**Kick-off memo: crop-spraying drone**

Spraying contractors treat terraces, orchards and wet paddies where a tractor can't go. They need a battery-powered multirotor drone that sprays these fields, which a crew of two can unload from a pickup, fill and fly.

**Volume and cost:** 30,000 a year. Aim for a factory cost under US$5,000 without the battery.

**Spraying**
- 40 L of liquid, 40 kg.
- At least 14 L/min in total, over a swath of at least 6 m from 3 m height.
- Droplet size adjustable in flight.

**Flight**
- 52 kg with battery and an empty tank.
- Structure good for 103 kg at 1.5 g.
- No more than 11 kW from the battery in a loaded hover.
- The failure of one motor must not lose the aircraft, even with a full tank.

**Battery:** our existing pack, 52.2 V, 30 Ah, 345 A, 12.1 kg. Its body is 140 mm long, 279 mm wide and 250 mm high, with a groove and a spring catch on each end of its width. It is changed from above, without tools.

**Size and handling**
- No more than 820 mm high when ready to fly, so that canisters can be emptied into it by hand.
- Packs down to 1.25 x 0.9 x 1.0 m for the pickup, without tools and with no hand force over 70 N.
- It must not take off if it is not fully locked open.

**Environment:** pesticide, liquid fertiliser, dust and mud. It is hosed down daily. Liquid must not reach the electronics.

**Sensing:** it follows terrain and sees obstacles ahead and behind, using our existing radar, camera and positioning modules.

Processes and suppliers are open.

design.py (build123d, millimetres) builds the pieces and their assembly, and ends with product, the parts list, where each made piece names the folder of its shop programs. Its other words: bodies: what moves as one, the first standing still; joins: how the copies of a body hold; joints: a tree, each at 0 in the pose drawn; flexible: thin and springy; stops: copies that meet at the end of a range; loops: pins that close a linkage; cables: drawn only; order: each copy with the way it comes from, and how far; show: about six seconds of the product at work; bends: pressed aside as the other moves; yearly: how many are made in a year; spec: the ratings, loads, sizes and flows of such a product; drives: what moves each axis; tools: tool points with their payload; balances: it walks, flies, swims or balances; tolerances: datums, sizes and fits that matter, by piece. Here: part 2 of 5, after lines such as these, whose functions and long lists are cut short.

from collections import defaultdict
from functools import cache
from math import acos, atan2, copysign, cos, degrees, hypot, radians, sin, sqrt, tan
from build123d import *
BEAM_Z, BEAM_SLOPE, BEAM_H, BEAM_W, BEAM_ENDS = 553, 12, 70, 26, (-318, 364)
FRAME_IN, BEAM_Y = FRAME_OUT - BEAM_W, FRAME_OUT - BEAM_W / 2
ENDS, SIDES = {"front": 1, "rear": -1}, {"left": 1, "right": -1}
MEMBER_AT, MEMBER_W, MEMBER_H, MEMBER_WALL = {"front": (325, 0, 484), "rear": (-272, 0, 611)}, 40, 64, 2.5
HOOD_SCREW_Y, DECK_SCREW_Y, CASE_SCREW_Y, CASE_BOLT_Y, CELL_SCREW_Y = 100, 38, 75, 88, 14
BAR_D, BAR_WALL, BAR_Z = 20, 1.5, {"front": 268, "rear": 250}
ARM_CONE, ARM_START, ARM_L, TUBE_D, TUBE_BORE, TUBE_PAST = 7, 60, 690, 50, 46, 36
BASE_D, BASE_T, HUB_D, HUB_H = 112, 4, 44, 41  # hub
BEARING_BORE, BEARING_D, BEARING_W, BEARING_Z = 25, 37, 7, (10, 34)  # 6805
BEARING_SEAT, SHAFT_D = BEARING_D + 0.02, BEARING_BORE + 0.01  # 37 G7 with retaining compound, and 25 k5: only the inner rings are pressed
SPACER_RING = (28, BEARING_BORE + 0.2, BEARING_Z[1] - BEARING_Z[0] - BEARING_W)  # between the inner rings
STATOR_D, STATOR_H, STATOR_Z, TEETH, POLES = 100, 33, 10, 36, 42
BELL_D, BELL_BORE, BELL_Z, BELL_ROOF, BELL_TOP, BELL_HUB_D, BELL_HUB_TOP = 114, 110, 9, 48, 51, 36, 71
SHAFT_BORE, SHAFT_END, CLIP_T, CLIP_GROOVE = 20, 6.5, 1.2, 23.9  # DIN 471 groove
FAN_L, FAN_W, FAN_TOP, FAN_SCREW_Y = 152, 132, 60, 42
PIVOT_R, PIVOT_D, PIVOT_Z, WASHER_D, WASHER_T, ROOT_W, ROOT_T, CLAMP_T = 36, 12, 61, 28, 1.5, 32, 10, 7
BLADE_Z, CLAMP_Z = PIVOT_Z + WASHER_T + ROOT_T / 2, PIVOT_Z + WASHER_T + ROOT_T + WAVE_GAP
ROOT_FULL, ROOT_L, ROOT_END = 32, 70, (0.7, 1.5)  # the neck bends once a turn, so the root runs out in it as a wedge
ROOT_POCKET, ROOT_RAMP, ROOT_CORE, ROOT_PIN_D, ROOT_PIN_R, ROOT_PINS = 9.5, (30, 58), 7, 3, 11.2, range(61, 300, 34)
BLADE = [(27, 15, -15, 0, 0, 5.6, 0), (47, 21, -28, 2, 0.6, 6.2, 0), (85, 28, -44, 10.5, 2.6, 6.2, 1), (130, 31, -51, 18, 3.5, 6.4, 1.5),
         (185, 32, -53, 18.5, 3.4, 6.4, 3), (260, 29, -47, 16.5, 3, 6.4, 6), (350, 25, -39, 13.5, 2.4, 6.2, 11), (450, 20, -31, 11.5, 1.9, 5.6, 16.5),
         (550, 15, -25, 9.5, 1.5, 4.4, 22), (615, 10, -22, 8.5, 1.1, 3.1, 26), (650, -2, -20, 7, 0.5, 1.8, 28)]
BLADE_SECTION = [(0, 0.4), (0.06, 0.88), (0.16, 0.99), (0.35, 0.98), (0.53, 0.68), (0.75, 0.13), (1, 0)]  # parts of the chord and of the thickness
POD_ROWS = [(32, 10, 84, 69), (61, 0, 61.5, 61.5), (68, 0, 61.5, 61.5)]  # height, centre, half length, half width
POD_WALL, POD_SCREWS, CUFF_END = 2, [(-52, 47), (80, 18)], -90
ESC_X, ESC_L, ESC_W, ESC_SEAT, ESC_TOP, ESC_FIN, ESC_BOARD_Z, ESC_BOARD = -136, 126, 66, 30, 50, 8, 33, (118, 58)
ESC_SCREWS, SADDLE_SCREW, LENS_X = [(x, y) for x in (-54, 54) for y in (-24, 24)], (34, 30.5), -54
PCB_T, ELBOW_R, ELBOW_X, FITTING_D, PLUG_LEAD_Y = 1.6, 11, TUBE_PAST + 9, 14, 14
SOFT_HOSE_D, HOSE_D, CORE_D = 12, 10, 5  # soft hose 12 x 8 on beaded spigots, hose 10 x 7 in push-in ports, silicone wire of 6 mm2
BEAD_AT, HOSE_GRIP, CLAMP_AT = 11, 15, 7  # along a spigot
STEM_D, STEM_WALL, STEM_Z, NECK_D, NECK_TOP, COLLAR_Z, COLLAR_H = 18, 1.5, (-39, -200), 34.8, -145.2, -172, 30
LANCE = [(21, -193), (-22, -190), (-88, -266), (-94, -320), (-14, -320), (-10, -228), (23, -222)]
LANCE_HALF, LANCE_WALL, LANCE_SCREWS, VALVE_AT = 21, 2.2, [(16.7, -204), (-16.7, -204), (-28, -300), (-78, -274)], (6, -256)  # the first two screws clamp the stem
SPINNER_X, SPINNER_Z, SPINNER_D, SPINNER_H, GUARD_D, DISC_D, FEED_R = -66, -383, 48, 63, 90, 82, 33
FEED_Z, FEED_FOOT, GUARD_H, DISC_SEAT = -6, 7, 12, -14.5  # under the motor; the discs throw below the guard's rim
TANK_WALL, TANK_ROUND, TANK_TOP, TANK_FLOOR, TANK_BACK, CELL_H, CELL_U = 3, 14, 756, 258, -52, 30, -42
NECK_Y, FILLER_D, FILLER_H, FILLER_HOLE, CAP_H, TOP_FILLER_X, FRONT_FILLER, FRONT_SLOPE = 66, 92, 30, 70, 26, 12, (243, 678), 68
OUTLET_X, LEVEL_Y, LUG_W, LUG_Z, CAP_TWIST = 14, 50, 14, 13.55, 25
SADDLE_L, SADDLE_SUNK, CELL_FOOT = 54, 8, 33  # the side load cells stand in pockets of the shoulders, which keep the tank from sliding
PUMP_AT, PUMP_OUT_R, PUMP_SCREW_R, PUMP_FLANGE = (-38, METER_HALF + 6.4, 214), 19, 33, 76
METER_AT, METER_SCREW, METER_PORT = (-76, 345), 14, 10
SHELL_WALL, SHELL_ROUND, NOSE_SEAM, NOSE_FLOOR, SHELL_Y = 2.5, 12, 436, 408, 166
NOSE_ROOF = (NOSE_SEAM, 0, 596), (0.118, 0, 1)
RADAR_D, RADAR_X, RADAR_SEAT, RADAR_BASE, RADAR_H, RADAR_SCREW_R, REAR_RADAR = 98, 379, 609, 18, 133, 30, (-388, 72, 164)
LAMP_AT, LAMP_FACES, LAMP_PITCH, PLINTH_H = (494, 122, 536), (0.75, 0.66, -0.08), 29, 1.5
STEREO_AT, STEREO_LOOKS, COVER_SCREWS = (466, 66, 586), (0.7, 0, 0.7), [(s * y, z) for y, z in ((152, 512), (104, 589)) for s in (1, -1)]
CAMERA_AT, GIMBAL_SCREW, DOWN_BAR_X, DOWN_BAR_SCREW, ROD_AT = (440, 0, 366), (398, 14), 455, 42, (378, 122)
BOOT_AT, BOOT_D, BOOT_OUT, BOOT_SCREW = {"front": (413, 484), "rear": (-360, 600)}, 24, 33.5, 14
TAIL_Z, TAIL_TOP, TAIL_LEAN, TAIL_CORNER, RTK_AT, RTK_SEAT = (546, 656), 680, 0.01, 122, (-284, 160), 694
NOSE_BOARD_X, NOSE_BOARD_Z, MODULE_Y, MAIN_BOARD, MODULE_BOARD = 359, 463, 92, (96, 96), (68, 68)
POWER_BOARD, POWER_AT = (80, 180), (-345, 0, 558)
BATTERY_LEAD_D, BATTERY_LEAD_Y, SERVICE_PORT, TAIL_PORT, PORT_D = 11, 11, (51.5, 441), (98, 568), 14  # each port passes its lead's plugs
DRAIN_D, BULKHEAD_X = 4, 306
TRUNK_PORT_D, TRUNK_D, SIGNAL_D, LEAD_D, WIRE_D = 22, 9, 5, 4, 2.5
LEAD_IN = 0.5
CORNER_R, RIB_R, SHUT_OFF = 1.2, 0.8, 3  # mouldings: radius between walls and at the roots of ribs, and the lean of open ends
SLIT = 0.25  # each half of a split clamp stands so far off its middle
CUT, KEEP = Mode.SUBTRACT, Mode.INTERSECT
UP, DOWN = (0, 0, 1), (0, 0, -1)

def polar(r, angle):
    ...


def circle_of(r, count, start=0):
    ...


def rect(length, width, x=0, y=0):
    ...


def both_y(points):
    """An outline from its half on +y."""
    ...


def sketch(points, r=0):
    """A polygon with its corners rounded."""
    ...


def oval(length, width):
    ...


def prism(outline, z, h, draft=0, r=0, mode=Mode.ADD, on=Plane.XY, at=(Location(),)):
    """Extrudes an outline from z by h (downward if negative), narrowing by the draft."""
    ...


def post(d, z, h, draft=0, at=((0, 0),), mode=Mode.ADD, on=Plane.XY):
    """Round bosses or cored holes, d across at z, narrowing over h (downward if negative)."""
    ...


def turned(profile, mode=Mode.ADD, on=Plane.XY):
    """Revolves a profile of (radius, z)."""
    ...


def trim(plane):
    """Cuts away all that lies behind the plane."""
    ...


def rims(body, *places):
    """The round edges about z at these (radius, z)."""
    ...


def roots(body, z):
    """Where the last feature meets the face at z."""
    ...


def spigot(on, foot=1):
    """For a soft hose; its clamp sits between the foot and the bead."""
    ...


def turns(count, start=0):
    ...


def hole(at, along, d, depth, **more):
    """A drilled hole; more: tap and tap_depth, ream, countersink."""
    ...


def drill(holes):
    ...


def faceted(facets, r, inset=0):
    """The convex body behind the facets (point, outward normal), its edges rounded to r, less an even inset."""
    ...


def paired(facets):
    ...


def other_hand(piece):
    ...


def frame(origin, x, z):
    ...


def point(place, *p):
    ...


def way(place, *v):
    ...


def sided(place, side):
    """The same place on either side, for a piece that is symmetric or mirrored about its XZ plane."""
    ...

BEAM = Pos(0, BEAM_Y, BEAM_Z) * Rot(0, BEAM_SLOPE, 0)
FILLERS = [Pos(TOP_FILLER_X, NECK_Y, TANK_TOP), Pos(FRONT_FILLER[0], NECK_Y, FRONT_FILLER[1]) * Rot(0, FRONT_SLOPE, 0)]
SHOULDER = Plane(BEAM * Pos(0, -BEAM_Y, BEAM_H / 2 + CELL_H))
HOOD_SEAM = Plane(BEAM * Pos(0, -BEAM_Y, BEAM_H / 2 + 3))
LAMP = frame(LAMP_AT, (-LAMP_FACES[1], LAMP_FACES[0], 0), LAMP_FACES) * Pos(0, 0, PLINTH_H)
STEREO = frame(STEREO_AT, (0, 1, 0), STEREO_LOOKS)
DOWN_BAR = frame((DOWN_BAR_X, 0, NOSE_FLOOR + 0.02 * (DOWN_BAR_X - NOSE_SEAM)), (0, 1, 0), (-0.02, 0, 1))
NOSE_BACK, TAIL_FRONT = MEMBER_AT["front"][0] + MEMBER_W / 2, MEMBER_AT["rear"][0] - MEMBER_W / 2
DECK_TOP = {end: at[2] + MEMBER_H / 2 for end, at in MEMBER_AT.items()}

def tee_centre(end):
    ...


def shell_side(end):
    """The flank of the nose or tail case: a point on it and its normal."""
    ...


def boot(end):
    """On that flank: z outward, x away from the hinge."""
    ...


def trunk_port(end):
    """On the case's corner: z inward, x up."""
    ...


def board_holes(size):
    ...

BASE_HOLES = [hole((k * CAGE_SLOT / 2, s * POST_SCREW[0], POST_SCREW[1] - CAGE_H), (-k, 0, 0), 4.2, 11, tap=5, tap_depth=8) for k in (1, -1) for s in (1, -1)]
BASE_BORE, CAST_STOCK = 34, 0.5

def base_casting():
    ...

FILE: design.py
def make_motor_base():
    hub = HUB_D / 2
    with BuildPart() as p:
        add(base_casting())
        turned([(26, STATOR_Z), (hub, STATOR_Z), (hub, HUB_H - LEAD_IN), (hub - LEAD_IN, HUB_H), (0, HUB_H), (0, 45), (26, 45)], mode=CUT)
        for z, depth in ((0, BEARING_Z[0] + BEARING_W), (HUB_H, -BEARING_W)):
            post(BEARING_SEAT, z, depth, mode=CUT)
            post(BEARING_D + 2 * LEAD_IN, z, depth / abs(depth), 45, mode=CUT)
        drill(BASE_HOLES)
    return p.part


PIVOTS, FAN_SCREWS = [(PIVOT_R, 0), (-PIVOT_R, 0)], [(0, FAN_SCREW_Y), (0, -FAN_SCREW_Y)]
BELL_HOLES = [hole((*at, PIVOT_Z), DOWN, 6.8, 19, tap=8, tap_depth=16) for at in PIVOTS] + [hole((*at, BELL_TOP), DOWN, 2.5, 7, tap=3, tap_depth=5) for at in FAN_SCREWS]
RING_TOP = STATOR_Z + STATOR_H


def bell_casting():
    out, inner, hub, bore = BELL_D / 2, BELL_BORE / 2 - CAST_STOCK, BELL_HUB_D / 2, BEARING_BORE / 2 - 0.3
    with BuildPart() as p:
        turned([(inner, BELL_Z), (out + 0.2, BELL_Z), (out - 0.2, BELL_TOP - 1), (out - 1.2, BELL_TOP), (hub, BELL_TOP), (hub - 0.25, BELL_HUB_TOP), (bore - 0.3, BELL_HUB_TOP),
                (bore, HUB_H - CAST_STOCK), (14.3, HUB_H - CAST_STOCK), (14.5, HUB_H + 1.5), (17, BELL_ROOF), (inner - 1.6, BELL_ROOF), (inner - 0.6, BELL_ROOF - 1)])
        post(16, BELL_TOP, PIVOT_Z - BELL_TOP, 2, at=PIVOTS)
        post(6.2, PIVOT_Z, BELL_ROOF - PIVOT_Z, 1.5, at=PIVOTS, mode=CUT)
        post(17, BELL_TOP, BELL_ROOF - BELL_TOP, 3, at=[polar(39, k * 180 + a) for k in (0, 1) for a in (32, 64, 116, 148)], mode=CUT)
    return p.part


def make_rotor_bell():
    with BuildPart() as p:
        add(bell_casting())
        turned([(0, BELL_Z), (BELL_BORE / 2 + LEAD_IN, BELL_Z), (BELL_BORE / 2, BELL_Z + LEAD_IN), (BELL_BORE / 2, RING_TOP), (30, RING_TOP), (30, HUB_H), (0, HUB_H)], mode=CUT)
        post(BEARING_BORE, 0, 80, mode=CUT)
        drill(BELL_HOLES)
    return p.part


SHAFT_HEAD, SHAFT_PRESS = 30, 25.06


def make_rotor_shaft():
    r, clip = SHAFT_D / 2, BEARING_Z[0]
    with BuildPart() as p:
        turned([(SHAFT_BORE / 2, SHAFT_END), (r - LEAD_IN, SHAFT_END), (r, SHAFT_END + LEAD_IN), (r, clip - CLIP_T - 0.1), (CLIP_GROOVE / 2, clip - CLIP_T - 0.1), (CLIP_GROOVE / 2, clip),
                (r, clip), (r, HUB_H + 1), (SHAFT_PRESS / 2, HUB_H + 2), (SHAFT_PRESS / 2, BELL_HUB_TOP), (SHAFT_HEAD / 2, BELL_HUB_TOP), (SHAFT_HEAD / 2, CLAMP_Z - 0.3), (SHAFT_BORE / 2, CLAMP_Z - 0.3)])
    return p.part


def make_fan_plate():
    """Its vanes pump air through the motor."""
    # The bell is the vanes' floor: a second deck would need 24 slides
    with BuildPart() as p:
        prism(rect(28, 1.5, 63), FAN_TOP - 1, BELL_TOP - FAN_TOP + 1, 0.6, at=turns(24, 7.5))
        prism(oval(FAN_L - 0.4, FAN_W - 0.4), FAN_TOP, -10, 8, mode=KEEP)
        prism(oval(FAN_L, FAN_W), FAN_TOP, -2.4)
        post(7.5, FAN_TOP - 1, BELL_TOP - FAN_TOP + 1, 1, at=FAN_SCREWS)
        post(3.4, BELL_TOP, 10, at=FAN_SCREWS, mode=CUT)
        post(BELL_HUB_D + 0.4, BELL_TOP, 10, mode=CUT)
        post(16.2, BELL_TOP, 10, at=PIVOTS, mode=CUT)
    return p.part


CLAMP_HOLES = [hole((0, 0, CLAMP_T), DOWN, 21, 15)] + [hole((*at, CLAMP_T), DOWN, 8.4, 11) for at in PIVOTS]


def clamp_forging():
    with BuildPart() as p:
        prism(both_y([(-52, 8), (-44, 16), (-24, 15), (-10, 22), (10, 22), (24, 15), (44, 16), (52, 8)]), 0, CLAMP_T, 7, r=9)
        fillet(p.edges().group_by(Axis.Z)[-1], 2)
    return p.part


def make_blade_clamp():
    with BuildPart() as p:
        add(clamp_forging())
        drill(CLAMP_HOLES)
    return p.part


def make_ring(outer, bore, height):
    with BuildPart() as p:
        with BuildSketch():
            Circle(outer / 2)
            Circle(bore / 2, mode=CUT)
        extrude(amount=height)
    return p.part


SLEEVE_RING, WASHER_RING = (PIVOT_D, 8.2, CLAMP_Z - PIVOT_Z), (WASHER_D, PIVOT_D + 0.3, WASHER_T)


def make_pivot_sleeve():
    return make_ring(*SLEEVE_RING)


def make_bearing_spacer():
    return make_ring(*SPACER_RING)


def make_blade_washer():
    return make_ring(*WASHER_RING)


def aerofoil(row, skin):
    """Points from the leading to the trailing edge: the back (skin 1), the mean line (0) or the face (-1)."""
    x, lead, trail, pitch, camber, thick, rise = row
    points = []
    for c, full in BLADE_SECTION:
        y = lead + (trail - lead) * c
        points.append(Vector(x, y, rise + y * tan(radians(pitch)) + 4 * camber * c * (1 - c) + skin * (1 + (thick - 1) * full) / 2))
    return points


def blade_section(row):
    back, face = aerofoil(row, 1), aerofoil(row, -1)
    chord = [(back[0].Y - v.Y) / (back[0].Y - back[-1].Y) for v in back]
    return Wire([Edge.make_spline(back, parameters=chord), Edge.make_line(back[-1], face[-1]), Edge.make_spline(face, parameters=chord), Edge.make_line(face[0], back[0])])


@cache
def make_blade():
    """Turns anticlockwise, seen from above."""
    parting = BLADE[0][-1]
    with BuildSketch() as root:
        with Locations((-ROOT_W / 2, 0)):
            Rectangle(ROOT_L + ROOT_W / 2, ROOT_W, align=(Align.MIN, Align.CENTER))
        fillet(root.vertices().group_by(Axis.X)[0], ROOT_W / 2 - 0.5)
    with BuildPart() as p:
        prism(root.sketch.face(), parting, ROOT_T / 2 - parting, 1)
        prism(root.sketch.face(), parting, -ROOT_T / 2 - parting, 1)
        for z, end in zip((-ROOT_T / 2, ROOT_T / 2), ROOT_END):
            prism([(ROOT_FULL, z), (ROOT_L, end), (ROOT_L, z)], -ROOT_W, 2 * ROOT_W, mode=CUT, on=Plane.XZ)
        add(Solid.make_loft([blade_section(row) for row in BLADE]))
        with BuildPart(mode=CUT):  # the root is cored from below
            prism(rect(ROOT_L - ROOT_POCKET, ROOT_W - 7, (ROOT_L + ROOT_POCKET) / 2), -ROOT_T / 2, ROOT_CORE, 1, r=1.5)
            prism(rect(2 * ROOT_L, 2.2, ROOT_L / 2), ROOT_T / 2, -ROOT_T, 0.6, at=[Pos(0, y) for y in (-4.5, 4.5)], mode=CUT)
            trim(Plane((ROOT_RAMP[1], 0, -ROOT_T / 2), z_dir=(-ROOT_CORE, 0, ROOT_RAMP[0] - ROOT_RAMP[1])))
        post(ROOT_PIN_D, -ROOT_T / 2, ROOT_CORE, 1, at=[polar(ROOT_PIN_R, a) for a in ROOT_PINS], mode=CUT)
        post(PIVOT_D + 0.33, -ROOT_T / 2, ROOT_T, 0.55, mode=CUT)
    return p.part


@cache
def pod_body(inset=0):
    """Half of the pod in the cover's frame: z is square to the split, y runs along the rotor axis."""
    rows = [(-h, *rest) for h, *rest in reversed(POD_ROWS)] + POD_ROWS
    with BuildPart() as p:
        for h, centre, a, b in rows:
            h += inset * (1 if abs(h) == POD_ROWS[-1][0] else -0.3) * (1 if h > 0 else -1)
            with BuildSketch(Plane.XZ.offset(h)):
                with Locations((centre, 0)):
                    Ellipse(a - inset + 0.01, b - inset)
        loft(ruled=True)
        prism(rect(72, 79 - 2 * inset, CUFF_END + 34 - inset), -1, 57.5 - inset, 1.5)  # cuff over the controllers
        trim(Plane(Pos(CUFF_END - inset, 0) * Rot(0, 90 + SHUT_OFF, 0)))
        trim(Plane.XY)
    return p.part


def make_pod_cover():
    """Two alike close round the cage: each has two screw wells and two bosses."""
    wells, bosses = POD_SCREWS, [(x, -y) for x, y in POD_SCREWS]
    with BuildPart() as inside:
        post(12.5, 60, -60, 0.8, at=wells)
        post(7, 60, -60, 0.55, at=bosses)
        prism(rect(150, 2.2), 70, -70, 0.52, at=[Pos(0, y) for y in (-56, 56)])  # ribs that grip the motor bases
        post(BASE_D, 53, 10, mode=CUT, on=Plane.XZ)
        post(BASE_D, -53, -10, mode=CUT, on=Plane.XZ)
    with BuildPart() as p:
        add(pod_body())
        add(pod_body(POD_WALL) - inside.part, mode=CUT)
        post(8.5, 60, -57, 0.8, at=wells, mode=CUT)
        post(3.2, 0, 3, at=wells, mode=CUT)
        post(2.3, 0, 18, at=bosses, mode=CUT)
        trim(Plane.XY.offset(SLIT))
    return p.part


SADDLE_BORE = TUBE_D + 0.08


def saddle_body():
    with BuildPart() as p:
        prism(rect(ESC_L + 1, ESC_W + 7), 0.4, ESC_SEAT - 0.4, 1, r=6)
    return p.part


def make_controller_saddle():
    """Two alike clamp the arm tube; each is the floor of one speed controller."""
    x, y = SADDLE_SCREW
    wells, bosses = [(x, y), (-x, y)], [(x, -y), (-x, -y)]
    with BuildPart() as room:
        prism(rect(ESC_L - 3, ESC_W + 3), 0.4, ESC_SEAT - 2.4, 1, r=4)
        fillet(room.edges().group_by(Axis.Z)[-1], CORNER_R)
        prism(rect(1.7, ESC_W + 4), ESC_SEAT - 1, 1.4 - ESC_SEAT, 0.55, mode=CUT, at=[Pos(k * (x - 10), 0) for k in (1, -1)])
        fillet(room.edges(Select.NEW).filter_by_position(Axis.Z, 1, ESC_SEAT), RIB_R)
    with BuildPart() as p:
        add(saddle_body())
        add(room.part, mode=CUT)
        post(10.4, ESC_SEAT - 1, 1.4 - ESC_SEAT, 0.55, at=wells)
        post(6.4, ESC_SEAT - 1, 1.4 - ESC_SEAT, 0.55, at=bosses)
        prism(rect(3.6, 3.2), ESC_SEAT - 1, 1.4 - ESC_SEAT, 0.55, at=[Pos(u, v - 3.4) for u, v in bosses])
        post(6.4, ESC_SEAT, ESC_BOARD_Z - ESC_SEAT, 1, at=ESC_SCREWS)
        post(6.4, ESC_SEAT - 1, -6, 1, at=ESC_SCREWS)
        post(SADDLE_BORE, -70, 140, mode=CUT, on=Plane.YZ)
        post(6.8, ESC_SEAT, 3 - ESC_SEAT, 0.55, at=wells, mode=CUT)
        post(3.2, 0, 3, at=wells, mode=CUT)
        post(2.3, 0, 16, at=bosses, mode=CUT)
        post(2.3, ESC_BOARD_Z, -9, at=ESC_SCREWS, mode=CUT)
    return p.part


ESC_LEAD_Y, ESC_LEAD_Z, ESC_PLUG_X, ESC_PLUG_L, ESC_NOTCH, SOCKET_PIN_D = 13.5, 40, 65, 18, (39, 16), 1.5
ESC_PLUGS = {"Supply plug": (1, (21, 13, 6)), "Motor plug": (-1, (23, 11, 2))}  # side, and a section that fits no other port
# The socket's pins in the board: six each for plus, minus and the three phases, and three signal pins
SOCKET_POLES = [[(x, y + k * 1.35) for x in (50.6, 53.3, 56) for k in (1, -1)] for y in (16, 9.6, -2, -9, -16)]
SOCKET_POLES += [[(x, 3.8)] for x, _ in SOCKET_POLES[0][::2]]
# A soft thermal pad lies on the transistors and on the copper round them; two ribs press it and take the heat to the fins
PHASE_X, SWITCH_X, SWITCH_ROWS, SWITCH_SIZE, PAD_SIZE = (-6, 9, 24), 3.4, (15, 2), (5.4, 6.4, 1), (46, 20, 1.5)
HEAT_RIB_Z = ESC_BOARD_Z + PCB_T + PAD_SIZE[2]
# Silicone seals the case's rim, its lens and its socket


def controller_body():
    with BuildPart() as p:
        prism(rect(ESC_L, ESC_W), ESC_SEAT, ESC_TOP - ESC_SEAT, 1.5, r=5)
        chamfer(p.edges().group_by(Axis.Z)[-1], 1.2)
    return p.part


def socket_notch():
    with BuildPart() as p:
        prism(rect(40, ESC_NOTCH[0], ESC_L / 2 + 16), ESC_SEAT, ESC_NOTCH[1], SHUT_OFF)
    return p.part


def make_controller_case():
    height = ESC_TOP - ESC_SEAT
    with BuildPart() as p:
        add(controller_body())
        prism(rect(ESC_L - 16, ESC_W + 5.8), ESC_SEAT, 2, 1.5, r=2)  # the rim reaches over the saddle's screw wells
        prism(rect(ESC_L - 3.6, ESC_W - 3.6), ESC_SEAT, height - 2, 1.5, r=3.2, mode=CUT)
        add(socket_notch(), mode=CUT)
        prism(rect(2.4, ESC_W - 5), ESC_TOP, ESC_FIN, 2.5, at=[Pos(x, 0) for x in range(-41, 40, 6)])
        prism(rect(44, 5.4, PHASE_X[1]), ESC_TOP - 1.5, HEAT_RIB_Z - ESC_TOP + 1.5, 2, at=[Pos(0, y) for y in SWITCH_ROWS])
        post(8, ESC_TOP - 1.5, ESC_BOARD_Z + PCB_T - ESC_TOP + 1.5, 1.5, at=ESC_SCREWS)
        post(3.9, ESC_TOP, -height, 1, at=ESC_SCREWS, mode=CUT)
        prism(rect(7, 30, LENS_X), ESC_TOP, -3, 3, r=2, mode=CUT)
    return p.part


def make_controller_lens():
    with BuildPart() as p:
        prism(rect(15, ESC_W - 5), 0, 2, 2, r=3)
        prism(rect(14, 40), 2, ESC_FIN - 1.5, 8, r=3)
        prism(rect(10, 36), 0, ESC_FIN - 1.5, 8, r=2.2, mode=CUT)
        fillet(roots(p, ESC_FIN - 1.5), CORNER_R)
        post(3.2, 0, 2, at=[(0, y) for x, y in ESC_SCREWS if x < 0], mode=CUT)
    return p.part


def make_tube_plug():
    """A rubber bung in the arm tube. The supply wires are laid into its two slots; it holds the hoses and their elbow. z into the tube, x up."""
    r = TUBE_BORE / 2
    with BuildPart() as p:
        turned([(0, -4), (TUBE_D / 2, -4), (TUBE_D / 2 - 0.1, 0), (r + 0.45, 0), (r + 0.35, 5.5), (r - 0.6, 7), (r - 3.2, 7), (r - 3.4, 0), (0, 0)])
        prism(oval(30, CORE_D + 0.1), 7, -11, 1, mode=CUT, at=[turn * Pos(PLUG_LEAD_Y - CORE_D + 14.8, 0) for turn in turns(2, 90)])
        post(HOSE_D - 0.2, 0, -4, 1, at=[(ELBOW_R, 0), (-ELBOW_R, 0)], mode=CUT)
        post(4.4, 0, -4, 1, mode=CUT)
    return p.part


def make_board(size, poles=()):
    with BuildPart() as p:
        with BuildSketch():
            RectangleRounded(*size, 3)
            with Locations(board_holes(size)):
                Circle(1.6, mode=CUT)
        extrude(amount=PCB_T)
        for pins in poles:
            post(SOCKET_PIN_D, 0, PCB_T, at=pins, mode=CUT)
    return p.part


# ---------------------------------------------------------------- lances and atomizers

FLANGE_HEAD, FLANGE_PRESS, FLANGE_BORE, FLANGE_Z = 40, BEARING_SEAT + 0.08, STEM_D + 0.15, (-15, 5.5)


def make_stem_flange():
    low, high = FLANGE_Z
    with BuildPart() as p:
        turned([(FLANGE_BORE / 2, low), (FLANGE_HEAD / 2, low), (FLANGE_HEAD / 2, 0), (FLANGE_PRESS / 2, 0), (FLANGE_PRESS / 2, high - LEAD_IN), (FLANGE_PRESS / 2 - LEAD_IN, high), (FLANGE_BORE / 2, high)])
    return p.part


PEG_D, PEG_Z = 4, -158
STEM_HOLES = [hole((0, STEM_D / 2, PEG_Z - STEM_Z[1]), (0, -1, 0), PEG_D + 0.2, STEM_D + 3)]
NECK_HOLES = [hole((0, PEG_Z, NECK_D / 2), DOWN, 3.3, 13, tap=PEG_D, tap_depth=10)]


def make_lance_stem():
    with BuildPart() as p:
        add(make_ring(STEM_D, STEM_D - 2 * STEM_WALL, STEM_Z[0] - STEM_Z[1]))
        drill(STEM_HOLES)
    return p.part


def lance_body():
    """In the shell's frame: y up the rotor axis, z square to the split."""
    r = NECK_D / 2
    with BuildPart() as neck:
        turned([(0, NECK_TOP + 0.15), (r, NECK_TOP - 0.15), (r, -180.6), (r - 0.8, -181.4), (r - 0.8, -182.6), (r, -183.4), (r, -198), (0, -198)])
        fillet(rims(neck, (r, NECK_TOP - 0.15)), LANCE_WALL)
    with BuildPart() as p:
        prism(LANCE, 0, LANCE_HALF, 1, r=7)
        chamfer(p.edges().group_by(Axis.Z)[-1], 3)
        add(Plane.ZX.location * neck.part)
        trim(Plane.XY)
    return p.part


def lance_ports():
    """For stem, motor, valve and hose. Each runs out beyond the wall in a cone."""
    ports = [(STEM_D, (0, -200), (0, 1), 58), (24, (SPINNER_X, SPINNER_Z + SPINNER_H + 6), (0, -1), 8), (20, (-20, VALVE_AT[1]), (1, 0), 12), (12, (VALVE_AT[0], VALVE_AT[1] + 40), (0, -1), 14)]
    with BuildPart() as p:
        for d, start, out, length in ports:
            turned([(0, 0), (d / 2, 0), (d / 2, length), (0, length + d / 2)], on=Plane(start, x_dir=DOWN, z_dir=out))
    return p.part


def lance_moulding(threaded):
    with BuildPart() as neck:
        for top, low in ((-147.7, -168), (-170, -181), (-183, -190.5)):  # ribs between these rooms grip the stem
            turned([(0, top + 0.3), (15.2, top), (15.2, low), (0, low - 0.3)])
            fillet(rims(neck, (15.2, top), (15.2, low)), CORNER_R)
    with BuildPart() as room:
        prism(Face(sketch(LANCE, 7).outer_wire().offset_2d(-LANCE_WALL)), 0, LANCE_HALF - LANCE_WALL, 1)
        chamfer(room.edges().group_by(Axis.Z)[-1], 2)
        add(lance_ports())
        add(Plane.ZX.location * neck.part)
        post(6.6 if threaded else 11, LANCE_HALF - 1, 1 - LANCE_HALF, 0.8, at=LANCE_SCREWS, mode=CUT)
    with BuildPart() as p:
        add(lance_body())
        add(room.part, mode=CUT)
        post(8.6, NECK_D / 2 - 1.2, (STEM_D - NECK_D) / 2 + 1.3, 1, at=[(0, PEG_Z)])
        post(3.2, NECK_D / 2, -9, 0.55, at=[(0, PEG_Z)], mode=CUT)
        if threaded:
            post(2.3, 0, LANCE_HALF - 2, 0.5, at=LANCE_SCREWS, mode=CUT)
        else:
            post(7.2, LANCE_HALF, 3 - LANCE_HALF, 0.8, at=LANCE_SCREWS, mode=CUT)
            post(3.2, 0, 3, at=LANCE_SCREWS, mode=CUT)
        trim(Plane.XY.offset(SLIT))
    return p.part


def make_lance_shell(threaded=False):
    with BuildPart() as p:
        add(lance_moulding(threaded))
        drill(NECK_HOLES)
    return p.part


def make_lance_back():
    return other_hand(make_lance_shell(True))


COLLAR_FACE = 19.89
COLLAR_HOLES = [hole((0, s * COLLAR_FACE, PEG_Z - COLLAR_Z), (0, -s, 0), 4.5, 6) for s in (1, -1)]


def collar_moulding():
    """It caps the lance's neck, and is screwed to both its halves."""
    with BuildPart() as p:
        post(40, 0, COLLAR_H, 0.6)
        prism(rect(2, 2, 19.8), 0, COLLAR_H - 8, 0.6, at=[half * turn for half in turns(2) for turn in turns(30, -72)[:13]])
        post(NECK_D + 0.9, 0, COLLAR_H - 3, 0.55, mode=CUT)
        fillet(p.edges().group_by(Axis.Z)[-2], CORNER_R)
        post(STEM_D + 0.5, COLLAR_H, -3, mode=CUT)
    return p.part


def make_lance_collar():
    with BuildPart() as p:
        add(collar_moulding())
        drill(COLLAR_HOLES)
    return p.part


GUARD_SCREWS = [(0, 16), (0, -16)]
FEED_HOLES = [hole((GUARD_D / 2, 0, FEED_Z), (-1, 0, 0), 6.8, 13, tap=8, tap_depth=10)]  # the plug goes in with thread sealant


def feed_passage():
    """From the rim, where a plug shuts it, past the hose's spigot to the well round the shaft."""
    with BuildPart() as p:
        post(7.3, GUARD_D / 2 + 30, -GUARD_D / 2 - 23, 0.55, at=[(0, FEED_Z)], on=Plane.YZ)
    return p.part


def feed_plate_moulding():
    """Under the atomizer motor: it leads the liquid onto the middle of the discs and shields them."""
    r = GUARD_D / 2
    with BuildPart() as p:
        turned([(5, -2.5), (r - 2.3, -2.5), (r - 2.1, -GUARD_H), (r, -GUARD_H), (r - 0.2, -1), (r - 1.2, 0), (SPINNER_D / 2 + 2.2, 0),
                (SPINNER_D / 2 + 2, 6), (SPINNER_D / 2 + 0.3, 6), (SPINNER_D / 2 + 0.1, 0), (5, 0)])
        prism(rect(r - 7.5, 11.5, r / 2 + 2.25), -2, 2 - GUARD_H, 1)
        post(22, -2, 2 - GUARD_H, 1)
        post(17.4, -GUARD_H, GUARD_H - 2.5, 1, mode=CUT)
        fillet(p.edges().filter_by_position(Axis.Z, -2.51, -2.49), CORNER_R)
        fillet(rims(p, (SPINNER_D / 2 + 2.2, 0), (SPINNER_D / 2 + 0.1, 0)), RIB_R)
        post(10, 0, -2.5, mode=CUT)
        spigot(Plane((FEED_R, 0, 0)), FEED_FOOT)
        post(6.4, FEED_FOOT + HOSE_GRIP, FEED_Z - FEED_FOOT - HOSE_GRIP, 0.55, at=[(FEED_R, 0)], mode=CUT)
        add(feed_passage(), mode=CUT)
        post(3.3, -2.5, 2.5, at=GUARD_SCREWS, mode=CUT)
    return p.part


def make_feed_plate():
    with BuildPart() as p:
        add(feed_plate_moulding())
        drill(FEED_HOLES)
    return p.part


def flatted(d, flat):
    with BuildSketch() as s:
        Circle(d / 2)
        with Locations((flat + d / 2, 0)):
            Rectangle(d, d, mode=CUT)
    return s.sketch.face()


def make_upper_disc():
    with BuildPart() as p:
        post(DISC_D - 10, 0, 1.6, 2)
        prism(rect(14, 1.2, 28.5), 1.6, 2.5, 2, at=turns(24))
        post(12, 1.6, 1.4, 2)
        prism(flatted(6.1, 2.55), 0, 3, mode=CUT)
    return p.part


def make_lower_disc():
    with BuildPart() as p:
        post(DISC_D, 0, 2, 2)
        prism(rect(2.4, 1.8, DISC_D / 2 - 2), 2, 4.5, 2, at=turns(36))  # teeth that break the film into drops
        prism(flatted(6.1, 2.55), 0, 2, mode=CUT)
    return p.part


# ---------------------------------------------------------------- tank and pumps

TANK_UPPER = paired([((0, 0, TANK_TOP), UP), (tuple(SHOULDER.origin), tuple(-SHOULDER.z_dir)), ((0, 190, 0), (0, 1, 0)), ((-100, 0, 0), (-1, 0, 0)),
                     ((-66, 0, TANK_TOP), (-1, 0, 0.8)), ((0, 160, TANK_TOP), (0, 1, 0.9)), ((-100, 160, 0), (-1, 1, 0)), ((196, 190, 0), (1, 1, 0)),
                     ((FRONT_FILLER[0], 0, FRONT_FILLER[1]), (sin(radians(FRONT_SLOPE)), 0, cos(radians(FRONT_SLOPE))))]) + [((113, -150, 750), (0.61, -0.34, 0.72))]
TANK_LOWER = paired([(tuple(SHOULDER.offset(30).origin), tuple(SHOULDER.z_dir)), ((0, 0, TANK_FLOOR), DOWN), ((0, 148, 0), (0, 1, 0)), ((TANK_BACK, 0, 0), (-1, 0, 0)),
                     ((252, 0, 0), (1, 0, 0)), ((204, 148, 0), (1, 1, 0)), ((TANK_BACK, 124, 0), (-1, 1, 0)), ((-20, 0, TANK_FLOOR), (-0.8, 0, -1)),
                     ((48, 0, TANK_FLOOR), (0.26, 0, -1)), ((150, 0, 285), (0.7, 0, -1)), ((0, 148, 350), (0, 1, -0.3))])
TANK_HOLES = [hole((OUTLET_X, y, TANK_FLOOR), UP, d, 12) for y, d in ((0, 24), (LEVEL_Y, 16))]
TANK_PANEL = [((0, 140, 0), (0, -1, 0)), ((0, 166, 0), (0, 1, 0)), ((90, 140, 468), (0.2, -1.2, 1)), ((90, 140, 372), (0.2, -1.2, -1)),
              ((16, 140, 420), (-1, -1.2, -0.2)), ((152, 140, 420), (1, -1.2, 0))]  # sunk into each flank of the sump
TANK_POCKET = [(point(BEAM * Pos(CELL_U, 0, BEAM_H / 2 + CELL_H), *p), way(BEAM, *n)) for p, n in (
    ((0, 0, SADDLE_SUNK), UP), ((0, 0, -9), DOWN), ((0, -10.5, 0), (0, -1, 0)), ((0, 40, 0), (0, 1, 0)),
    ((SADDLE_L / 2 + 2.5, 0, 0), (1, -0.04, 0)), ((-SADDLE_L / 2 - 1.5, 0, 0), (-1, -0.04, 0)))]
TANK_FILLET = 4


@cache
def tank_body(inset=0):
    with BuildPart() as p:
        add(faceted(TANK_UPPER, TANK_ROUND, inset))
        add(faceted(TANK_LOWER, TANK_ROUND, inset))
        fillet(p.edges(Select.NEW), TANK_FILLET + inset)
        for sunk in (faceted(TANK_PANEL, 10, -inset), faceted(TANK_POCKET, 3, -inset)):
            add([sunk, sunk.mirror(Plane.XZ)], mode=CUT)
        for neck, height in zip(FILLERS, (FILLER_H, FILLER_H - inset)):
            post(FILLER_D - 2 * inset, -5, height + 5, on=Plane(neck))
            fillet(p.edges(Select.NEW), 1 + inset)
        for at in [neck * turn for neck in FILLERS for turn in turns(2) if not inset]:  # bayonet lugs with a lead-in ramp
            prism(rect(LUG_W, 4, 0, LUG_Z + 2)[:3] + [(0, LUG_Z), (LUG_W / 2, LUG_Z + 2.2)], FILLER_D / 2 - 1, 4, 0.6, on=Plane(at * Rot(90, 0, 0)))
    return p.part


def make_tank():
    with BuildPart() as p:
        add(tank_body())
        add(tank_body(TANK_WALL), mode=CUT)
        post(FILLER_HOLE, FILLER_H - 6, 8, mode=CUT, on=Plane(FILLERS[1]))
        drill(TANK_HOLES)
    return p.part


GASKET_RING, GASKET_SQUEEZE, CAP_BORE = (FILLER_D, FILLER_HOLE - 5, 6), 2, FILLER_D + 0.7
CAP_EYE = polar(66, 11.25)


def cap_windows():
    """Over the two bayonet ledges."""
    with BuildPart() as p:
        prism(rect(LUG_W - 0.4, 8, 0, CAP_BORE / 2 + 3), CAP_H, 3 - CAP_H, SHUT_OFF, at=turns(2))
        prism(rect(2 * LUG_W, CAP_BORE + 9.2), CAP_H, -CAP_H, 0.55, mode=KEEP)
    return p.part


def make_tank_cap():
    r, hub, roof = CAP_BORE / 2, GASKET_RING[1] / 2 + 0.6, CAP_H - 2.5
    with BuildPart() as p:
        turned([(0, CAP_H), (57, CAP_H), (60, CAP_H - 3), (60.6, 2), (58.2, 2), (57.6, CAP_H - 4), (56, CAP_H - 2.5), (r + 2.6, CAP_H - 2.5),
                (r + 2.3, 0), (r + 0.37, 0), (r + 0.15, CAP_H - 2.5), (0, CAP_H - 2.5)])
        turned([(hub - 1.5, roof), (hub + 0.3, roof), (hub, roof - 5.1), (hub + 0.18, roof - 5.8), (hub - 0.5, roof - 8),
                (hub - 1.4, roof - 8)])  # the gasket is stretched over this beaded spigot
        prism(rect(LUG_W + 0.2, 8, 0, r), 0, CAP_H - 2.5, 0.55, mode=CUT, at=[turn for k in range(3) for turn in turns(2, -k * CAP_TWIST / 2)])
        prism(rect(LUG_W + 4, 2.8, 0, r + 5.3), CAP_H - 2.5, 2.5 - CAP_H, 0.55, at=turns(2))
        prism(rect(LUG_W - 3, 5, 0, r + 2.8), 0, 3, at=turns(2))
        add(cap_windows(), mode=CUT)
        prism(rect(6, 2.6, 62), 2, CAP_H - 6, 1, at=turns(16))
        prism(rect(40, 2.6, 35), CAP_H, 8, 2, at=turns(4, 45))
        post(13.4, 2, 2.4, 2, at=[CAP_EYE])  # for the cord between the caps
        post(3.4, 2, 2.4, at=[CAP_EYE], mode=CUT)
        post(32, CAP_H, 6, 3)
        post(28, CAP_H + 6, -6, 3, mode=CUT)
        post(3, CAP_H, -3, at=[(x, 0) for x in (-5.5, 0, 5.5)], mode=CUT)  # the umbrella valve's stem, and the air that it lets in
    return p.part


def make_cap_gasket():
    """Closed-cell EPDM foam."""
    return make_ring(*GASKET_RING)

PUMP_SCREWS, PUMP_DEPTH, PUMP_BORE, SPIGOT_L, CAN_H = circle_of(PUMP_SCREW_R, 4, 45), 14, 48, 16, 24
BRIDGE_Z, MAGNET_Z, MAGNET_H = -5.3, -1.5, 13  # a bridge over the inlet backs the spindle, whose collar takes the impeller's thrust


def pump_inlet():
    with BuildPart() as p:
        post(11.2, -PUMP_DEPTH - SPIGOT_L - 2.4, SPIGOT_L + 2.4, 0.55)
        extrude(p.faces().sort_by(Axis.Z)[-1], PUMP_DEPTH + BRIDGE_Z - 2, taper=SHUT_OFF)  # under the bridge
    return p.part


def make_pump_head():
    r, floor = PUMP_BORE / 2, -PUMP_DEPTH - 2.4
    with BuildPart() as p:
        turned([(0, -PUMP_DEPTH), (r - 0.3, -PUMP_DEPTH), (r, -1.6), (r + 2.8, -1.6), (r + 2.8, 0), (PUMP_FLANGE / 2, 0), (PUMP_FLANGE / 2 - 0.1, -3), (r + 3.4, -3), (r + 2.4, -4.5), (r + 2.1, floor), (0, floor)])
        fillet(rims(p, (r - 0.3, -PUMP_DEPTH), (r + 3.4, -3)), CORNER_R)
        fillet(rims(p, (r + 2.8, -1.6)), 0.4)  # in the O-ring's groove
        post(15, floor, -SPIGOT_L, 0.55)  # inlet
        spigot(Plane((-PUMP_OUT_R, 0, floor), z_dir=DOWN))
        fillet(roots(p, floor).sort_by(SortBy.RADIUS)[:1] + rims(p, (7.5, floor)), RIB_R)
        prism(rect(4, 15.4), -PUMP_DEPTH, BRIDGE_Z + PUMP_DEPTH, 1)
        add(pump_inlet(), mode=CUT)
        post(6.6, -PUMP_DEPTH, -SPIGOT_L - 3, 0.55, at=[(-PUMP_OUT_R, 0)], mode=CUT)
        post(4.3, 0, -3, at=PUMP_SCREWS, mode=CUT)
    return p.part


def make_pump_cup():
    """Keeps the liquid from the motor; the magnets drive through its wall."""
    with BuildPart() as p:
        turned([(0, CAN_H), (14.6, CAN_H), (14.9, 2.5), (PUMP_FLANGE / 2, 2.5), (PUMP_FLANGE / 2, 0), (PUMP_BORE / 2 - 0.1, 0), (PUMP_BORE / 2 - 0.2, -2.5), (PUMP_BORE / 2 - 1.6, -2.5),
                (PUMP_BORE / 2 - 1.7, 0), (13.2, 0), (12.9, CAN_H - 2), (4.2, CAN_H - 2), (4, 15), (1.98, 15), (1.98, CAN_H - 2), (0, CAN_H - 2)])
        post(4.3, 0, 3, at=PUMP_SCREWS, mode=CUT)
    return p.part


def make_impeller():
    """Moulded through its magnet, whose flat drives it."""
    with BuildPart() as p:
        post(40, MAGNET_Z, -2, 2)
        prism(flatted(10, 4.2), MAGNET_Z, MAGNET_H)
        post(14, MAGNET_Z + MAGNET_H, 3, 2)
        prism(rect(10.5, 1.6, 14.3, 2), MAGNET_Z - 2, -9.7, 0.6, at=turns(6))
        for h in (10, -10):
            post(4.2, 5.5, h, -0.55, mode=CUT)
    return p.part


def make_pump_bracket():
    """In the pump's frame, y downward. Its foot is hot-plate welded to the tank's back."""
    back, (mx, my) = TANK_BACK - PUMP_AT[0], (METER_AT[0] - PUMP_AT[0], PUMP_AT[2] - METER_AT[1])
    with BuildPart() as p:
        post(PUMP_FLANGE + 2, 0, 1.7)
        prism([(back - 1, -160), (back - 1, -70), (-5, -20), (-38, 8), (-54, -60), (-54, -150), (-44, -160)], 0, 1.7)
        prism(rect(3.2, 68, back - 1.6, -126), 0, 12, 0.52)
        prism([(-54.5, -150), (-52.1, -150), (-52.1, -60), (-40.1, -9), (-42.5, -8.5), (-54.5, -59.7)], 0, 6, 1)
        post(56, 0, 2, mode=CUT)
        post(4.3, 0, 2, at=PUMP_SCREWS, mode=CUT)
        post(3.3, 0, 2, at=[(mx, my + k * METER_SCREW) for k in (1, -1)], mode=CUT)
        mirror(about=Plane.XY)
    return p.part


# ---------------------------------------------------------------- nose and tail

def nose_facets(lean):
    """The facets that run through the seam; they lean away from it, for draft."""
    return [((NOSE_SEAM, SHELL_Y, 490), (lean, 1, 0.03)), ((NOSE_SEAM, 0, NOSE_FLOOR), (lean, 0, -1)), ((NOSE_SEAM, 146, NOSE_FLOOR), (lean, 1, -0.5)),
            NOSE_ROOF, ((NOSE_SEAM, 124, 596), (0.118, 0.75, 1))]


NOSE_REAR = paired(nose_facets(-0.02) + [((NOSE_SEAM + 30, 0, 0), (1, 0, 0)), ((190, 0, 0), (-1, 0, 0))])
NOSE_CASE = NOSE_REAR + paired([((NOSE_BACK, 0, 0), (-1, 0, 0)), ((NOSE_BACK, 136, 0), (-0.7, 1, 0))])
NOSE_FRONT = paired(nose_facets(0.02) + [((NOSE_SEAM - 30, 0, 0), (-1, 0, 0)), ((452, 0, 594), (0.4, 0, 1)), ((524, 0, 555), (1, 0, -0.1)), ((520, 0, 515), (1, 0, -0.39)),
                                         (LAMP_AT, LAMP_FACES), ((491, 122, 508), (0.72, 0.62, -0.3))])
KNUCKLE_AT, KNUCKLE_SIZE, KNUCKLE_L = (132, 412), (50, 30), 34


def knuckles(depth, inset):
    """The two blisters at the foot of the seam."""
    y, z = KNUCKLE_AT
    with BuildPart() as p:
        prism(rect(*(v - 2 * inset for v in KNUCKLE_SIZE)), NOSE_SEAM, depth - inset * depth / abs(depth), 3, r=12 - inset, on=Plane.YZ, at=[Pos(y, z), Pos(-y, z)])
        fillet(p.edges().group_by(Axis.X)[-1 if depth > 0 else 0], 8 - inset)
    return p.part


@cache
def nose_cover_body(inset=0):
    with BuildPart() as p:
        add(faceted(NOSE_FRONT, SHELL_ROUND, inset))
        for side in SIDES:
            prism(rect(75, 47), -3 - inset, 3, 55, r=18, on=Plane(sided(LAMP, side)))  # the lamp's plinth
            with BuildPart():  # a blister round the camera
                post(50 - 2.8 * inset, -7, 14 - inset, 46, on=Plane(sided(STEREO, side)))
                trim(-Plane(NOSE_ROOF[0], z_dir=NOSE_ROOF[1]).offset(-inset - 0.3))
        trim(Plane.YZ.offset(NOSE_SEAM))
        add(knuckles(KNUCKLE_L, inset))
    return p.part


NOSE_COVER_HOLES = [hole(point(sided(LAMP, side), k * LAMP_PITCH / 2, 0, 0), -way(sided(LAMP, side)), 22, 12) for side in SIDES for k in (1, -1)]
NOSE_COVER_HOLES += [hole(Vector(STEREO_AT[0], s * STEREO_AT[1], STEREO_AT[2]) + Vector(STEREO_LOOKS) * 8, -Vector(STEREO_LOOKS), 16, 21) for s in (1, -1)]
NOSE_COVER_HOLES += [hole(point(DOWN_BAR, x, 0, 0), way(DOWN_BAR), d, 9) for x, d in ((DOWN_BAR_SCREW, 4.5), (-DOWN_BAR_SCREW, 4.5), (0, PORT_D))]


def nose_cover_moulding():
    y, z = KNUCKLE_AT
    with BuildPart() as wells:
        post(14, NOSE_SEAM + 45, -45, 1, at=COVER_SCREWS, on=Plane.YZ)
    with BuildPart() as p:
        add(nose_cover_body())
        add(nose_cover_body(SHELL_WALL) - wells.part, mode=CUT)
        post(9.6, NOSE_SEAM + 45, -42, 1, at=COVER_SCREWS, mode=CUT, on=Plane.YZ)
        post(3.9, NOSE_SEAM, 3, at=COVER_SCREWS, mode=CUT, on=Plane.YZ)
        for seam in (rect(28, 2.6, 0, 3), rect(1.8, 26, 14), rect(1.8, 26, -14)):  # round the knuckles' barrels
            prism(seam, NOSE_SEAM + KNUCKLE_L, -1, 5, mode=CUT, on=Plane.YZ, at=[Pos(y, z), Pos(-y, z)])
    return p.part


def make_nose_cover():
    with BuildPart() as p:
        add(nose_cover_moulding())
        drill(NOSE_COVER_HOLES)
    return p.part


@cache
def nose_case_body(inset=0):
    with BuildPart() as p:
        add(faceted(NOSE_CASE, SHELL_ROUND, inset))
        trim(-Plane.YZ.offset(NOSE_SEAM))
        add(knuckles(-16, inset))
        if not inset:
            fillet(p.edges(Select.NEW).filter_by(Plane.YZ, reverse=True), RIB_R)
    return p.part


def flank_holes(end):
    """For the arm cables, the boot cover's screws and the trunk cables."""
    holes = [hole(point(sided(boot(end), side), 0, y, 0.5), -way(sided(boot(end), side)), d, 4 + d / 3) for side in SIDES for y, d in ((0, 20), (BOOT_SCREW, 3.2), (-BOOT_SCREW, 3.2))]
    trunks = [sided(trunk_port(end), side) for side in SIDES]
    return holes + [hole(point(at, 0, 0, -1), way(at), TRUNK_PORT_D, 12) for at in trunks]


def under_nose(x, y):
    """On the nose case's floor, outside; z points up into it."""
    return frame((x, y, NOSE_FLOOR + 0.02 * (NOSE_SEAM - x)), (1, 0, 0), (0.02, 0, 1))


NOSE_BOSSES = [(y + u, NOSE_BOARD_Z + v) for y, size in ((0, MAIN_BOARD), (MODULE_Y, MODULE_BOARD), (-MODULE_Y, MODULE_BOARD)) for u, v in board_holes(size)]


def nose_case_holes():
    floor = [(under_nose(x, s * y), d) for (x, y), d in ((GIMBAL_SCREW, 3.3), (ROD_AT, 8.2)) for s in (1, -1)] + [(under_nose(GIMBAL_SCREW[0], 0), PORT_D)]
    drains = [(Pos(NOSE_SEAM - 4.5, s * KNUCKLE_AT[0], KNUCKLE_AT[1] - KNUCKLE_SIZE[1] / 2), DRAIN_D) for s in (1, -1)]
    return flank_holes("front") + [hole(at.position, way(at), d, 8) for at, d in floor + drains]


def nose_case_moulding():
    with BuildPart() as p:
        add(nose_case_body())
        add(nose_case_body(SHELL_WALL), mode=CUT)
        trim(-HOOD_SEAM)
        post(6.6, NOSE_BACK + 2, NOSE_BOARD_X - NOSE_BACK - 2, 1, at=NOSE_BOSSES, on=Plane.YZ)
        fillet(p.edges(Select.NEW), RIB_R)
        post(2.3, NOSE_BOARD_X, -11.5, 0.5, at=NOSE_BOSSES, mode=CUT, on=Plane.YZ)
        post(4.5, NOSE_BACK, 3, at=[(s * CASE_SCREW_Y, MEMBER_AT["front"][2]) for s in (1, -1)], mode=CUT, on=Plane.YZ)
        post(PORT_D, NOSE_BACK, 3, at=[(s * SERVICE_PORT[0], SERVICE_PORT[1]) for s in (1, -1)], mode=CUT, on=Plane.YZ)
    return p.part


def make_nose_case():
    with BuildPart() as p:
        add(nose_case_moulding())
        drill(nose_case_holes())
    return p.part


@cache
def nose_hood_body(inset=0):
    with BuildPart() as p:
        add(faceted(NOSE_REAR, SHELL_ROUND, inset + 0.3))
        with BuildPart() as plinth:
            post(RADAR_D + 13 - 2 * inset, 585, RADAR_SEAT - 585 + (-inset or 3), 10, at=[(RADAR_X, 0)])
            fillet(plinth.edges().group_by(Axis.Z)[-1], CORNER_R)
        if not inset:
            fillet(p.faces().filter_by(GeomType.CONE).edges().sort_by(SortBy.LENGTH)[-1], CORNER_R)
            post(RADAR_D + 9, RADAR_SEAT, 3, at=[(RADAR_X, 0)], mode=CUT)
    return p.part


def hood_wells(end, top, mode):
    """Screw wells down to the cross member: their walls (ADD) or their hollows (CUT)."""
    x, _, z = MEMBER_AT[end]
    at, floor = [(x, HOOD_SCREW_Y), (x, -HOOD_SCREW_Y)], z + MEMBER_H / 2
    post(15 if mode == Mode.ADD else 11, top, floor - top + (0 if mode == Mode.ADD else 2.5), 0.6, at=at, mode=mode)
    if mode == CUT:
        post(4.5, floor, 3, at=at, mode=CUT)


RADAR_SCREWS, HOOD_PLAN = circle_of(RADAR_SCREW_R, 3), both_y([(NOSE_SEAM + 20, 200), (190, 200), (293, 97)])
HOOD_FRONT = Plane(Pos(NOSE_SEAM, 0, 498) * Rot(0, 90 - 0.52, 0))
HOOD_HOLES = [hole((NOSE_SEAM, *at), (-1, 0, 0), 4.5, 7) for at in COVER_SCREWS] + [hole((RADAR_X, 0, RADAR_SEAT + 6), DOWN, 20, 17)]


@cache
def hood_skin():
    with BuildPart() as p:
        add(nose_hood_body())
        trim(HOOD_SEAM)
        trim(-HOOD_FRONT)
        prism(HOOD_PLAN, HOOD_FRONT.origin.Z, 130, SHUT_OFF, mode=KEEP)
    return p.part


def nose_hood_moulding():
    with BuildPart() as bulkhead:  # shuts the nose off from the tank's filler
        prism(rect(3.4, 2 * SHELL_Y, BULKHEAD_X), 615, DECK_TOP["front"] - 615, 0.52)
    with BuildPart() as wells:
        hood_wells("front", 615, Mode.ADD)
    with BuildPart() as room:
        add(nose_hood_body(SHELL_WALL))
        trim(HOOD_SEAM.offset(-5))
        add(bulkhead.part, mode=CUT)
        fillet(room.edges(Select.NEW).filter_by_position(Axis.Z, DECK_TOP["front"] + 14, RADAR_SEAT), RIB_R)
        add(wells.part, mode=CUT)
        fillet(room.edges(Select.NEW).filter_by_position(Axis.Z, 600, RADAR_SEAT), CORNER_R)
        prism(rect(4.6, 28), 580, -76, 0.55, mode=CUT, at=[Pos(NOSE_SEAM - 1.6, s * 158) for s in (1, -1)])  # tabs for the cover's screws
        fillet(room.edges(Select.NEW).filter_by_position(Axis.X, NOSE_SEAM - 5, NOSE_SEAM - 3), RIB_R)
        prism(rect(3.5, 14), 600, -18, 0.55, mode=CUT, at=[Pos(NOSE_SEAM - 1.65, y) for y, _ in COVER_SCREWS[2:]])
    with BuildPart() as p:
        add(hood_skin())
        add(room.part, mode=CUT)
        with BuildPart():  # between the beams, wells and bulkhead reach down to the cross member
            add([wells.part, bulkhead.part])
            prism(rect(60, 2 * FRAME_IN - 0.4, NOSE_BACK - 30), DECK_TOP["front"] + 30, -31, 1, mode=KEEP)
        hood_wells("front", 615, CUT)
        post(4.5, RADAR_SEAT, -3, at=[(RADAR_X + x, y) for x, y in RADAR_SCREWS], mode=CUT)
    return p.part


def make_nose_hood():
    with BuildPart() as p:
        add(nose_hood_moulding())
        drill(HOOD_HOLES)
    return p.part


MODULE_H = 17


def module_cover_body():
    with BuildPart() as p:
        prism(rect(MODULE_BOARD[0] + 7, MODULE_BOARD[1] + 7), 0, MODULE_H, 1.5, r=6)
    return p.part


def make_module_cover():
    with BuildPart() as p:
        add(module_cover_body())
        prism(rect(MODULE_BOARD[0] + 3.4, MODULE_BOARD[1] + 3.4), 0, MODULE_H - 1.8, 1.5, r=4.2, mode=CUT)
        post(7.6, MODULE_H - 1, 1 - MODULE_H, 1.5, at=board_holes(MODULE_BOARD))
        prism(rect(2.2, 44, 0, 12), MODULE_H, 6, 2.5, at=[Pos(x, 0) for x in range(-21, 22, 6)])
        post(3.8, MODULE_H, -MODULE_H, 1, at=board_holes(MODULE_BOARD), mode=CUT)
        prism(rect(46, 18, 0, -22), MODULE_H, -3, 3, r=2, mode=CUT)  # the plugs go in here
    return p.part


def tail_facets(lean):
    z = TAIL_Z[1]
    return [((-408, 0, z), (-1, 0, lean)), ((-386, SHELL_Y, z), (-1, 0.42, lean))]


TAIL_CASE = paired(tail_facets(-0.03) + [shell_side("rear"), ((0, 0, TAIL_Z[0]), DOWN), ((0, 0, 700), UP), ((TAIL_FRONT, 0, DECK_TOP["rear"]), (1, 0, -TAIL_LEAN)),
                                         ((TAIL_FRONT, TAIL_CORNER, TAIL_Z[1]), (1, 1, -0.03)), ((0, 138, TAIL_Z[0]), (0, 1, -0.9))])
TAIL_HOOD = paired([((-408, 0, TAIL_Z[1]), (-1, 0, 1.2)), ((-386, SHELL_Y, TAIL_Z[1]), (-1, 0.42, 1)), ((-386, SHELL_Y + 1, TAIL_Z[1]), (-0.42, 1, 0.5)), ((0, 202, TAIL_Z[1]), (0, 1, 0.1)),
                    ((-250, 0, TAIL_Z[1]), (1, 0, 0.03)), ((0, 0, TAIL_TOP), UP), ((0, 0, 610), DOWN)])
POWER_BOSSES = [(POWER_AT[0] + x, y) for x, y in board_holes(POWER_BOARD)]
BATTERY_LEADS = [(BATTERY_LEAD_Y, BATTERY_LEAD_D), (-BATTERY_LEAD_Y, BATTERY_LEAD_D), (-24, LEAD_D)]  # plus, minus and data


@cache
def tail_case_body(inset=0):
    with BuildPart() as p:
        add(faceted(TAIL_CASE, 8, inset))
        trim(-Plane.XY.offset(TAIL_Z[1]))
    return p.part


def tail_front(y, z):
    """On the tail case's front wall, outside; z points into it."""
    return frame((TAIL_FRONT + TAIL_LEAN * (z - DECK_TOP["rear"]), y, z), UP, (-1, 0, 0))


def tail_case_holes():
    front = [(tail_front(s * CASE_BOLT_Y, MEMBER_AT["rear"][2]), 5.5) for s in (1, -1)] + [(tail_front(*TAIL_PORT), PORT_D)]
    drains = [(Pos(x, y, TAIL_Z[0]), DRAIN_D) for x, y in rect(80, 230, POWER_AT[0] - 3)]
    return flank_holes("rear") + [hole(point(at, 0, 0, -0.5), way(at), d, 5 + d / 3) for at, d in front + drains]


def lead_notches():
    """The battery's leads are laid into the rim with their lugs on."""
    with BuildPart() as p:
        for y, d in BATTERY_LEADS:
            mouth = 0.1 + (2 * d + 0.2) * tan(radians(SHUT_OFF))
            prism([(y + k * (d / 2 + flare), TAIL_Z[1] + z) for k, flare, z in ((1, mouth, d), (-1, mouth, d), (-1, 0.1, -d - 0.2), (1, 0.1, -d - 0.2))],
                  TAIL_FRONT - 4, 40, r=d / 2 - 0.2, on=Plane.YZ)
    return p.part


def tail_case_moulding():
    with BuildPart() as p:
        add(tail_case_body())
        add(tail_case_body(SHELL_WALL), mode=CUT)
        post(6.6, TAIL_Z[0] + 2, POWER_AT[2] - TAIL_Z[0] - 2, 1, at=POWER_BOSSES)
        post(2.3, POWER_AT[2], -9.5, 0.5, at=POWER_BOSSES, mode=CUT)
        prism(rect(36, 1.6, POWER_AT[0] + 2), TAIL_Z[0] + 2, POWER_AT[2] - TAIL_Z[0] - 2.05, 1, at=[Pos(0, y) for y in (-60, -17, 17, 60)])  # ribs back the board between its studs
        add(lead_notches(), mode=CUT)
    return p.part


def make_tail_case():
    with BuildPart() as p:
        add(tail_case_moulding())
        drill(tail_case_holes())
    return p.part


RTK_PLACES = [(RTK_AT[0], s * RTK_AT[1]) for s in (1, -1)]
RTK_NOTCH = Pos(TAIL_FRONT - 19, TAIL_CORNER + 17) * Rot(0, 0, 45)


@cache
def tail_hood_body(inset=0):
    with BuildPart() as p:
        add(faceted(TAIL_HOOD, 8, inset))
        post(63 - 2 * inset, 662, RTK_SEAT - 662 - inset, 5, at=RTK_PLACES)
        fillet(p.edges().group_by(Axis.Z)[-1] if inset else p.edges(Select.NEW), CORNER_R)
        trim(Plane.XY.offset(TAIL_Z[1]))
    return p.part


def make_tail_hood():
    bend, ceiling = TAIL_FRONT + TAIL_CORNER - SHELL_Y, TAIL_TOP - SHELL_WALL
    with BuildPart() as room:  # a wall across it stands on the case's rim, and shuts the power board off from the overhang
        add(tail_hood_body(SHELL_WALL))
        prism(both_y([(TAIL_FRONT, TAIL_CORNER), (bend, SHELL_Y), (-400, SHELL_Y), (-400, SHELL_Y - SHELL_WALL), (bend - 1, SHELL_Y - SHELL_WALL),
                      (TAIL_FRONT - SHELL_WALL, TAIL_CORNER - 1)]), TAIL_TOP, TAIL_Z[1] - TAIL_TOP, 0.6, r=1.1, mode=CUT)
        fillet(room.edges(Select.NEW).filter_by_position(Axis.Z, TAIL_Z[1] + 1, TAIL_TOP), CORNER_R / 2)
        prism(rect(12, WIRE_D + 0.5), TAIL_Z[1], WIRE_D + 0.2, 2, at=[sided(RTK_NOTCH, side) for side in SIDES])
    with BuildPart() as p:
        add(tail_hood_body())
        prism(rect(4, 2.2, -250.2), TAIL_Z[1], 17, 1, at=[Pos(0, y) for y in range(-135, 136, 18)])  # ribs toward the battery
        add(room.part, mode=CUT)
        hood_wells("rear", TAIL_TOP, Mode.ADD)
        fillet(roots(p, ceiling), CORNER_R)
        hood_wells("rear", TAIL_TOP, CUT)
        prism(rect(25, 61, MEMBER_AT["rear"][0]), TAIL_TOP, -3, r=3, mode=CUT)
        post(14.4, RTK_SEAT, -3, at=RTK_PLACES, mode=CUT)
    return p.part


BOOT_COVER_HOLES = [hole((-21, 0, BOOT_OUT), (1, 0, 0), BOOT_D - 2, 11)]


def boot_cover_moulding():
    screws = [(0, BOOT_SCREW), (0, -BOOT_SCREW)]
    with BuildPart() as room:
        prism(rect(36, 46), 0, 50, 1.5, r=6)
        fillet(room.edges().group_by(Axis.Z)[-1], 4)
        post(6.6, 51, -51, 0.55, at=screws, mode=CUT)
    with BuildPart() as p:
        prism(rect(40, 50), 0, 52, 1.5, r=8)
        fillet(p.edges().group_by(Axis.Z)[-1], 6)
        prism(rect(4.6, 30, 20.3), 0, 3, 5, r=1.5)  # lip
        add(room.part, mode=CUT)
        post(2.3, 0, 20, 0.5, at=screws, mode=CUT)
    return p.part


def make_boot_cover():
    with BuildPart() as p:
        add(boot_cover_moulding())
        drill(BOOT_COVER_HOLES)
    return p.part


REAR_RADAR_AT = frame(REAR_RADAR, (1, 0, 0), (0, 1, 0))


def bracket_eye():
    at = point(REAR_RADAR_AT.inverse(), *tee_centre("rear"))
    return at.X, at.Y


def radar_bracket_holes():
    x, y = bracket_eye()
    return [hole((x, y - 14, 13), (0, 1, 0), 3.8, 7)]


def radar_bracket_moulding():
    x, y = bracket_eye()
    with BuildPart() as p:
        post(84, 0, 3, 2)
        prism([(-38, -16), (x - 12, y - 3), (x + 12, y - 3), (40, -10)], 0, 3, 2)
        prism(rect(2, 56, 0, -46), 3, 12, 1, at=[Rot(0, 0, degrees(atan2(x, -y))) * Pos(k * 7, 0) for k in (1, -1)])
        post(44, 3, 14, 1)
        fillet(p.faces().filter_by(Plane.XY).sort_by(Axis.Z)[1].inner_wires()[0].edges(), CORNER_R)
        post(BAR_D + 6, 0, 24, 0.6, at=[(x, y)])
        post(39.4, 17, -17, 1, mode=CUT)
        post(BAR_D + 0.8, 24, -24, 0.55, at=[(x, y)], mode=CUT)
        post(4.5, 0, 3, at=RADAR_SCREWS, mode=CUT)
    return p.part


def make_radar_bracket():
    with BuildPart() as p:
        add(radar_bracket_moulding())
        drill(radar_bracket_holes())
    return p.part
